We want to add a large flat vacuum suction cup to the range, for people who move sheet and panels with robots and vacuum lifters. There are two groups of buyers: press shops with oily steel sheet at up to 90 °C, and plants that pick dry parts straight from an oven or press at up to 170 °C. I expect about 2,000 cups a year for each group. One cup must carry 48 kg of level work at -60 kPa with a safety factor of four, and hold it when the robot starts or stops sideways at half a g. Work often lies 10 mm lower under one cup than under the next, and 1 mm steel sheet mustn't come away dished.

It goes on the adapters our buyers already have. These have a flat flange 65 mm across and a 20 d9 spigot, 5.5 mm long with a 10 mm air bore. Round the spigot are four blind M8 threads, 15 mm deep, on a 40 mm circle. Cups wear out, so an operator should be able to change one with ordinary hand tools while the adapter stays on the frame. Please keep it within 45 mm below the flange, 230 mm across when pressed down, and 750 g.

Aim for a works cost of about 30 euros a cup for the oily work; for the hot work it may be 40. We have rubber presses, ovens, lathes and machining centres, and a print room for prototypes. Nearby firms do castings, stampings, laser cutting, plastics moulding, turned parts and coating.

## Design

**What the cup has to hold**

1. **The payload sets the diameter.** 48 kg with a factor of four is 48 × 9.81 × 4 = 1,884 N. At 0.06 MPa that needs 31,400 mm², a circle of 200 mm. The lip is therefore 200 mm across, and the theoretical pull is 1,885 N.

2. **Sideways starts need friction.** Half a g on 48 kg is 235 N. With the work hanging, 1,885 - 471 = 1,414 N still presses it to the cup, so friction of 0.17 just holds it. A sheet that slips can fall on someone, so I ask for twice the hold: 2 × 235 / 1,414 = 0.33. Dry rubber gives about 0.5. On oily sheet smooth rubber gives only about 0.1, or 141 N, and the work would slip. The nitrile cup's eight arc ribs therefore have a tread to break through the oil: grooves 1 mm wide and 1 mm deep, along and across each rib. They leave sharp-edged blocks (7 - 1) / 2 = 3 mm wide, so the oil has at most 1.5 mm to go, and some edges stand across a slip in any direction. A test must show 0.33 with it; the tread makes that mould dearer.

**One skirt, two rubbers**

3. **A single flared skirt, not a bellows.** A bellows takes up more height difference. But a second fold as deep as this skirt adds about 20 mm to a 37.5 mm cup, which makes 57.5 mm against the 45 mm allowed. It also sways more in a sideways start.

4. **Skirt shape.** The free lip stands 13 mm beyond the stop faces, against the 10 mm asked. The skirt is about 6.5 mm thick at its root and 2.5 mm at the lip, so the edge follows the work while the root brings it back. Its inner face is 35 mm long and starts at 69.5 mm radius. Pressed down, it still drops 7 mm, so the sealing edge reaches 69.5 + √(35.2² - 7²) = 104 mm radius. The outer corner then measures about 210 mm across.

5. **Nitrile for oil, silicone for heat.** One fluororubber could serve both groups. The cup holds about 298 cm³ of rubber, and at 1.85 g/cm³ that is 0.55 kg. With the plate it makes 0.81 kg, which is over the mass limit, and the compound costs several times as much as nitrile. Nitrile of 55 Shore A bears oil and 110 °C. Silicone of 50 Shore A bears 200 °C. Both cups have one shape, but for the nitrile cup's tread, and one design of plate.

**Keeping thin sheet flat and the air moving**

6. **Ribs as the stop.** Twelve ribs, 7 mm wide, end in one plane: two rings of four arcs, 73 and 119 mm outside, and four short radial ribs round the port. The widest free span left in the sheet is about 50 mm, between the outer ring and the lip. Taken as a simply supported strip, 1 mm sheet sees 0.75 × 0.06 × 50² / 1² = 113 MPa. Soft drawing steel yields at about 140 MPa, so the sheet should spring back.

7. **Gaps for air.** The gaps in both rings line up with the radial ribs. With the work on the ribs, the outer ring leaves four gaps of 18 × 5 mm, or 360 mm². The inner ends of the radial ribs leave about 240 mm². The 13 mm port has 133 mm², so the ribs don't choke it. The adapter's 10 mm bore is narrower still.

**A metal core for the screws**

8. **A buried plate.** Screws that clamp rubber lose their preload as it creeps. A loose clamping plate under the floor would add a joint to seal. I mould the rubber round a plate and leave 14 mm pockets in the floor, so that the M8 heads bear on metal. The heads sit 4 mm behind the rib tops, clear of the work, and a straight hex key reaches them from below.

9. **Plate size.** At 120 mm it backs every rib, since the outer ring measures 119 mm. Its rim ends 9.5 mm inside the skirt's root, so the skirt bends clear of the metal. Eight 10 mm holes on a 90 mm circle let the rubber run through and tie the back skin to the floor, as a second hold beside the bond.

10. **Aluminium 6061-T6, 9.5 mm thick.** A nitrile cup has 0.36 kg of rubber, which leaves 0.39 kg for the plate. In steel that is 4.8 mm, and a 2.5 mm seat would leave 2.3 mm under the spigot. Bending strength goes with yield times thickness squared: 355 × 4.8² = 8,200 for steel against 215 × 9.5² = 19,400 for aluminium, allowing for what the post-cure takes from it. The aluminium plate weighs 0.26 kg.

**The joint to the adapter**

11. **Metal stops metal.** The skin over the plate is 3 mm thick and the seat goes 2.5 mm into the plate, which makes the spigot's 5.5 mm. The spigot lands on the seat's floor just as the flange flattens a 0.6 mm bead on the skin. The bead runs at 60 mm diameter, inside the flange's edge and outside all five holes. The squeeze is 0.6 / 3.6 = 17%. The screw holes are open to the vacuum, but the adapter's threads are blind.

12. **Fit.** The seat is 20 H9, which gives the d9 spigot 0.07 to 0.17 mm of play. The port stays at 13 mm so that a ring of about 170 mm² is left to bear the spigot.

13. **Limited torque.** 8 N m gives 8 / (0.2 × 0.008) = 5 kN a screw and 20 kN in all, ten times the pull. The seat then carries 20,000 / 170 = 118 MPa. The full 24 N m of an 8.8 screw would put 350 MPa on it, well over yield. The screws pull at 20 mm radius and the spigot supports the plate inside 10 mm, so they also try to dish it. I estimate a lasting dish under 0.01 mm even at 27 kN, on slippery threads; this is still to be tested.

**Making 2,000 of each**

- **Cups: compression moulded.** At 20 minutes each, curing 2,000 nitrile cups takes 667 press hours, so one cavity is enough. Each 1,000 euros of tooling adds 0.50 euros a cup in the first year, which speaks against an injection mould.
- **Two mould halves, no slides.** Every face draws along the port, and the halves part at the lip's outer edge. This keeps the parting line off the inner sealing face.
- **One mould per rubber.** Silicone shrinks by 2.5% and nitrile by 2%, a difference of 1 mm over the lip.
- **Shut-off on metal.** The rubber stands back 0.25 mm from the port and from the seat's lead-in, where the mould shuts on the plate.
- **Plates: laser-cut from 10 mm stock.** 4,000 a year hardly pays for a blanking die. Port, screw holes and seat are machined in one set-up. The plate is then faced to 9.5 ±0.03 mm, because the mould shuts on it.
- **Bought:** rubber compound, primers, plate stock and printed tags. The user adds four ISO 4762 M8 × 25 screws, which go 12.5 mm into the 15 mm threads.

**Order of assembly and service**

1. Tumble the plate and mask its seat, port and screw holes. Then degrease, blast and prime it, with silane primer for silicone or a phenolic agent for nitrile.
2. Lay rubber in the hot mould, set the plate on its pins, and lay a second ring of rubber on top.
3. Cure nitrile at 160 °C for 20 minutes, or silicone at 175 °C for 15 minutes.
4. Post-cure silicone at 200 °C for 4 hours in moving air.
5. Trim the lip and port, clear the screw holes and pockets, and test for leaks. Then tie the 8 N m tag through a screw hole, where the user must take it off to fit the screw.
6. On the robot, take off the tag, set the cup on the spigot and tighten the screws crosswise to 8 N m with medium thread locker. The hot cup needs a locker rated for its heat.

The cup has no drive, cable or hose of its own. The vacuum line ends at the adapter.

**Check against the brief**

- 48 kg at -60 kPa, factor four: not shown yet. The theoretical 1,885 N just covers the 1,884 N needed. There is no spare on the nominal size. A pull test must confirm it; if it falls short, the lip must grow.
- Half a g sideways: met on dry work, where 0.5 × 1,414 = 707 N holds against 235 N, but not yet met on oily sheet. Smooth ribs give about 0.1 where 0.17 is the least that holds. The tread's friction isn't known, and 0.33 is to be shown by test.
- 10 mm height difference: met, 13 mm.
- 1 mm steel sheet: to be tested. On the ribs it sees about 113 MPa, but until it reaches them it spans the whole lip. If that dishes it, the skirt must be thinned to flatten at less vacuum.
- Oil at 90 °C and dry work at 170 °C: not shown yet. The rubbers are rated for it, at 110 and 200 °C. Bond life at heat is to be tested. The plate isn't proven at 170 °C, where aluminium softens and creeps: its seat stress and the screws' preload must be worked out hot.
- Adapter fit: met. Skin and seat take 3 + 2.5 = 5.5 mm of spigot with at least 0.07 mm of play, and the screws go 12.5 mm into 15 mm threads.
- Change with hand tools: met, with a hex bit in a torque wrench.
- 45 mm below the flange: met, 37.5 mm fitted and 38.1 mm loose over the bead.
- 230 mm pressed: met, about 210 mm.
- 750 g: met, about 620 g for the nitrile cup, the heavier of the two.
- Cost: not costed. Nitrile, single-cavity compression moulds, laser-cut blanks and one common plate serve it. A costing against 30 euros for the nitrile cup and 40 for the silicone one is due before release.

Weak spots still open: a user who tightens M8 screws by habit can dish the plate, so a tag with the 8 N m limit goes out on every cup. The last 3 mm of each screw hole is rubber without a sleeve, so only the spigot stops the joint. As a tag only warns, either the plate needs 3 mm metal stops round its screw holes, which aren't in the model yet, or the buyers must confirm that they'll keep to 8 N m. A through-threaded adapter would leak.

Please hold back the nitrile cup until its tread has passed the friction test on oily sheet. The silicone cup is for dry work, so its ribs are smooth and it needn't wait for that test, but its plate must first be proven at 170 °C.

design.py (build123d, millimetres) builds the pieces and their assembly, and ends with product, the parts list, where each made piece names the folder of its shop programs. Its other words: bodies: what moves as one, the first standing still; joins: how the copies of a body hold; joints: a tree, each at 0 in the pose drawn; after: joints that move first; loose: taken away before the rest moves; order: each copy with the way it comes from, and how far; show: about six seconds of the product at work; yearly: how many are made in a year; spec: the ratings, loads, sizes and flows of such a product; turn: leaves its place by turning; tools: tool points with their payload.

FILE: design.py
"""Flat vacuum suction cups, PFG pattern, size 200: one in silicone and one in nitrile, each vulcanised round a backing plate."""

from math import cos, pi, radians, sin, tan

from build123d import *


# Outside; heights count from the lip.
LIP_D = 200
HEIGHT = 37.5
SEAL_D = 197  # the edge that first meets the work
LIP_RISE = 2
SKIRT_H = 23
LEDGE_D = 153
LEDGE_H = 26
LEDGE_ROUND = 1.5
BACK_D = 142
BACK_ROUND = 6
NECK_ROUND = 2.5
BEAD_D = 60  # the ring that seals under the adapter's flange
BEAD_W = 2
BEAD_H = 0.6
EDGE_ROUND = 0.5

# Working face: a ring-shaped table with a well in its middle and a groove at the skirt's root.
STROKE = 13  # from the free lip to the rib tops
RIB_H = 5
RIB_W = 7
TABLE_D = 135
TABLE_H = 2
WELL_D = 56
ROOT_D = 139
RIB_RINGS = [(33, 42), (56, 64)]  # each ring's mean radius, and the degrees between the centres of an arc's round ends
SPOKE_INNER_D = 20
SPOKE_OUTER_D = 44
TREAD_W = 1  # grooves along and across the nitrile cup's arc ribs, which let the oil out from under them
TREAD_H = 1
TREAD_COUNT = 48  # cross grooves to a full circle; those that fall in the gaps between the arcs cut nothing

# Mounting face, PFG pattern: 4 x M8 on PCD 40, and a seat for the adapter's spigot round the port.
BOLT_CIRCLE = 40
BOLT_COUNT = 4
BOLT_HOLE_D = 8.5
BOLT_CHAMFER = 0.5  # leads the screw in and clears the 9.2 fillet under its head
POCKET_D = 14  # takes the head of an ISO 4762 M8 x 25 screw, which then stands 12.5 into the adapter's blind thread, 15 deep
PORT_D = 13
SEAT_D = 20  # H9, bare metal; the adapter's spigot is 20 d9 and has 0.07 to 0.17 of play
SEAT_DEPTH = 2.5  # into the plate
SEAT_CHAMFER = 0.5  # leads the spigot in
PORT_CHAMFER = 0.2
SHUT_LAND = 0.25  # the rubber stands back so far from port and seat, where the mould's pins shut on the plate

# Fitting: the skin is a gasket, and the screws draw the seat's floor against the spigot, metal on metal.
# They are tightened crosswise to SCREW_NM and no further, with medium thread locker: 5 kN each, in all ten times the cup's pull.
SCREW_NM = 8

# Backing plate.
SKIN = 3
PLATE_D = 120
PLATE_T = 9.5  # +-0.03; leaves 7 under the seat to bear the screws' preload
KEY_CIRCLE = 90  # holes through which the rubber ties the skin to the floor
KEY_COUNT = 8
KEY_D = 10

# Levels along the port. The origin of cup and plate is the plate's middle.
BACK_Z = PLATE_T / 2 + SKIN
SEAT_Z = PLATE_T / 2 - SEAT_DEPTH
LIP_Z = BACK_Z - HEIGHT
RIB_Z = LIP_Z + STROKE
TABLE_Z = RIB_Z + RIB_H
FLOOR_Z = TABLE_Z + TABLE_H

# Rating of one cup, in theory and on its nominal size: 1,885 N at -60 kPa, and a quarter of that as payload on level work.
# The sealing edge spreads past the nominal size as the skirt flattens.
VACUUM_KPA = 60
SAFETY = 4
PULL_N = VACUUM_KPA / 1000 * pi * LIP_D**2 / 4
PAYLOAD_KG = PULL_N / SAFETY / 9.81

SILICONE_TURN = -21
NITRILE_TURN = -10
LEAN = 23
ASIDE = -12
SHOULDER_R, SHOULDER_H = BACK_D / 2 - BACK_ROUND, HEIGHT - BACK_ROUND  # the centre of the shoulder's rounding
LEAN_Z = BACK_ROUND + SHOULDER_R * sin(radians(LEAN)) + SHOULDER_H * cos(radians(LEAN))
LEAN_X = SHOULDER_R + (BACK_ROUND + BEAD_H + HEIGHT - (LEAN_Z - SHOULDER_H) * cos(radians(LEAN))) / sin(radians(LEAN))
STANDING = Rot(0, 0, SILICONE_TURN) * Pos(0, 0, -LIP_Z)
LEANING = Pos(LEAN_X, ASIDE, LEAN_Z) * Rot(0, LEAN, 0) * Rot(0, 0, NITRILE_TURN) * Rot(180, 0, 0) * Pos(0, 0, -LIP_Z)

LIFT = 120
WORK_X = 215
FLIP = 180 - LEAN
FLIP_X = (LEAN_X + WORK_X - LEAN_Z * tan(radians(LEAN / 2))) / 2
FLIP_Z = (LEAN_Z - (WORK_X - LEAN_X) * tan(radians(LEAN / 2))) / 2


def make_backing_plate():
    with BuildPart() as plate:
        with BuildSketch():
            Circle(PLATE_D / 2)
            Circle(PORT_D / 2, mode=Mode.SUBTRACT)
            with PolarLocations(BOLT_CIRCLE / 2, BOLT_COUNT):
                Circle(BOLT_HOLE_D / 2, mode=Mode.SUBTRACT)
            with PolarLocations(KEY_CIRCLE / 2, KEY_COUNT):
                Circle(KEY_D / 2, mode=Mode.SUBTRACT)
        extrude(amount=PLATE_T / 2, both=True)
        screw_mouths = plate.edges().filter_by_position(Axis.Z, -PLATE_T / 2, -PLATE_T / 2).filter_by(lambda e: abs(2 * e.radius - BOLT_HOLE_D) < 0.01)
        chamfer(screw_mouths, BOLT_CHAMFER)

        # A spigot as long as SKIN + SEAT_DEPTH lands on the seat's floor when the bead is flat, a squeeze of 17%.
        with BuildSketch(Plane.XY.offset(SEAT_Z)):
            Circle(SEAT_D / 2)
        extrude(amount=SEAT_DEPTH, mode=Mode.SUBTRACT)
        chamfer(plate.edges(Select.LAST).filter_by_position(Axis.Z, PLATE_T / 2, PLATE_T / 2), SEAT_CHAMFER)
        chamfer(plate.edges().filter_by_position(Axis.Z, SEAT_Z, SEAT_Z).sort_by(SortBy.RADIUS)[0], PORT_CHAMFER)
    return plate.part


def cup_section():
    """Half the section of the rubber: from the axis along the working face to the lip, and back over the outside."""
    corners = [  # radius, level, rounding
        (0, FLOOR_Z, 0),
        (WELL_D / 2, FLOOR_Z, EDGE_ROUND),
        (WELL_D / 2, TABLE_Z, EDGE_ROUND),
        (TABLE_D / 2, TABLE_Z, EDGE_ROUND),
        (TABLE_D / 2, FLOOR_Z, EDGE_ROUND),
        (ROOT_D / 2, FLOOR_Z, NECK_ROUND),
        (SEAL_D / 2, LIP_Z, 0),
        (LIP_D / 2, LIP_Z + LIP_RISE, 0),
        (LEDGE_D / 2, LIP_Z + SKIRT_H, LEDGE_ROUND),
        (LEDGE_D / 2, LIP_Z + LEDGE_H, LEDGE_ROUND),
        (BACK_D / 2, LIP_Z + LEDGE_H, NECK_ROUND),
        (BACK_D / 2, BACK_Z, BACK_ROUND),
        (0, BACK_Z, 0),
    ]
    with BuildSketch(Plane.XZ) as section:
        Polygon(*[(r, z) for r, z, _ in corners], align=None)
        for r, z, rounding in corners:
            if rounding:
                fillet(section.vertices().sort_by_distance((r, z, 0))[0], rounding)
        with BuildLine():
            bead = ThreePointArc(((BEAD_D - BEAD_W) / 2, BACK_Z), (BEAD_D / 2, BACK_Z + BEAD_H), ((BEAD_D + BEAD_W) / 2, BACK_Z))
            Line(bead @ 1, bead @ 0)
        make_face()
    return section.sketch


def cup_body():
    """The rubber with its ribs and its air passage, before the screw holes."""
    section = cup_section()
    with BuildPart() as cup:
        revolve(section, Axis.Z)

        # Two rings of arc ribs, an arc of each behind every screw; their gaps lead the air to the port.
        with BuildSketch(Plane.XY.offset(RIB_Z)):
            for radius, span in RIB_RINGS:
                with PolarLocations(0, BOLT_COUNT):
                    SlotArc(Edge.make_circle(radius, start_angle=-span / 2, end_angle=span / 2), RIB_W)
        extrude(amount=RIB_H)
        fillet(cup.edges(Select.LAST).filter_by_position(Axis.Z, TABLE_Z, TABLE_Z), EDGE_ROUND)

        # Radial ribs between the screws keep the work off the port.
        with BuildSketch(Plane.XY.offset(RIB_Z)):
            with PolarLocations(SPOKE_OUTER_D / 4, BOLT_COUNT, start_angle=180 / BOLT_COUNT):
                SlotOverall(SPOKE_OUTER_D / 2, RIB_W)
            Circle(SPOKE_INNER_D / 2, mode=Mode.SUBTRACT)
        extrude(amount=RIB_H + TABLE_H)
        fillet(cup.edges(Select.LAST).filter_by_position(Axis.Z, FLOOR_Z, FLOOR_Z), EDGE_ROUND)
        fillet(cup.edges().filter_by_position(Axis.Z, RIB_Z, RIB_Z), EDGE_ROUND)

        # A bore with a rounded mouth runs from the floor to the port, and another from the back to the seat.
        for metal_d, mouth_z in ((PORT_D, FLOOR_Z), (SEAT_D + 2 * SEAT_CHAMFER, BACK_Z)):
            with BuildSketch():
                Circle(metal_d / 2 + SHUT_LAND)
            extrude(amount=mouth_z, mode=Mode.SUBTRACT)
            fillet(cup.edges(Select.LAST).filter_by_position(Axis.Z, mouth_z, mouth_z), EDGE_ROUND)
    return cup.part


def make_cup():
    """The rubber of either cup, with the room of its plate left free."""
    body, plate = cup_body(), make_backing_plate()
    with BuildPart() as cup:
        add(body)

        # Pockets in the floor and holes in the skin are in line with the plate's screw holes.
        # The pockets bare the plate, so that the screw heads bear on metal
        for diameter, mouth_z in ((POCKET_D, FLOOR_Z), (BOLT_HOLE_D, BACK_Z)):
            with BuildSketch():
                with PolarLocations(BOLT_CIRCLE / 2, BOLT_COUNT):
                    Circle(diameter / 2)
            extrude(amount=mouth_z, mode=Mode.SUBTRACT)

        add(plate, mode=Mode.SUBTRACT)
    return cup.part


def make_silicone_cup():
    """Translucent silicone, 50 Shore A."""
    return make_cup()


def make_nitrile_cup():
    """Black NBR, 55 Shore A, with a tread in its arc ribs for oily sheet."""
    smooth = make_cup()
    with BuildPart() as cup:
        add(smooth)

        # The grooves' edges stay sharp, to wipe the oil away.
        for radius, _ in RIB_RINGS:
            with BuildSketch(Plane.XY.offset(RIB_Z)):
                Circle(radius + TREAD_W / 2)
                Circle(radius - TREAD_W / 2, mode=Mode.SUBTRACT)
                with PolarLocations(radius, TREAD_COUNT):
                    Rectangle(RIB_W + 2, TREAD_W)
            extrude(amount=TREAD_H, mode=Mode.SUBTRACT)
    return cup.part


def point(place, z):
    """The point at level z on the axis of the cup that lies at place."""
    return [round(v, 2) for v in (place * Pos(0, 0, z)).position]


if __name__ == "__main__":
    plate = make_backing_plate()
    assembly = Compound(children=[
        STANDING * make_silicone_cup(),  # Silicone cup-1
        STANDING * plate,  # Backing plate-1
        LEANING * make_nitrile_cup(),  # Nitrile cup-1
        LEANING * plate,  # Backing plate-2
    ])

# A cup is sold bare: it has no drive, cable or board, and its one supply is the vacuum at its port.
product = {
    "name": "Flat vacuum suction cups PFG-200, silicone and nitrile",
    "yearly": 2000,
    "pieces": {
        "Silicone cup": {"folder": "silicone_cup", "material": "silicone", "finish": "#c4c6ca rubber"},  # milky and translucent
        "Nitrile cup": {"folder": "nitrile_cup", "material": "rubber NBR", "finish": "black rubber"},
        "Backing plate": {"folder": "backing_plate", "material": "aluminium 6061-T6", "finish": "dark grey paint"},  # the bonding primer of its rubber
    },
    "bodies": {"silicone": ["Silicone cup-1", "Backing plate-1"], "nitrile": ["Nitrile cup-1", "Backing plate-2"]},
    "joins": [["Silicone cup-1", "Backing plate-1", "overmould"], ["Nitrile cup-1", "Backing plate-2", "overmould"]],
    "joints": [
        {"name": "pick", "type": "turn-slide", "on": "silicone", "moves": "nitrile", "loose": True,
         "at": [FLIP_X, ASIDE, FLIP_Z], "axis": [0, 0, 1], "about": [0, 1, 0],
         "range": {"slide": [0, LIFT], "turn": [0, FLIP]}, "after": {"pick.slide": LIFT}},
    ],
    "tools": [
        {"on": "Silicone cup-1", "at": point(STANDING, RIB_Z), "payload_kg": round(PAYLOAD_KG)},
        {"on": "Nitrile cup-1", "at": point(LEANING, RIB_Z), "payload_kg": round(PAYLOAD_KG)},
    ],
    # The rubber is not slid on: it is cured round its plate in the mould, which closes along the port
    "order": [
        {"put": ["Backing plate-1"]},
        {"put": ["Silicone cup-1"], "from": [0, 0, 1], "travel": HEIGHT},
        {"group": "nitrile", "steps": [{"put": ["Backing plate-2"]}, {"put": ["Nitrile cup-1"], "from": [0, 0, 1], "travel": LIFT}]},
        {"put": ["@nitrile"], "from": [0, 0, 1], "travel": LIFT},
    ],
    "show": [
        {"move": {"pick.slide": LIFT}, "seconds": 1},
        {"move": {"pick.turn": FLIP}, "seconds": 1.5},
        {"move": {"pick.slide": STROKE}, "seconds": 1},
        {"move": {"pick.slide": 0}, "seconds": 0.6},
        {"move": {"pick.slide": 0}, "seconds": 0.9},
        {"move": {"pick.slide": LIFT / 2}, "seconds": 1},
    ],
    "spec": {
        "grams": 1200,
        "mates": [["Backing plate-1", f"PCD {BOLT_CIRCLE}"], ["Backing plate-2", f"PCD {BOLT_CIRCLE}"]],
        "fitting": f"{BOLT_COUNT} x ISO 4762 M8 x 25 a cup, crosswise to {SCREW_NM} N m at most, with medium thread locker",
        "flows": [
            {"of": "air", "bar": -VACUUM_KPA / 100, "in": point(place, RIB_Z), "out": point(place, PLATE_T / 2), "bore": PORT_D - 1}
            for place in (STANDING, LEANING)
        ],
        "loads": [{"on": "Backing plate-1", "newtons": round(PULL_N), "way": [0, 0, -1]}],
    },
}
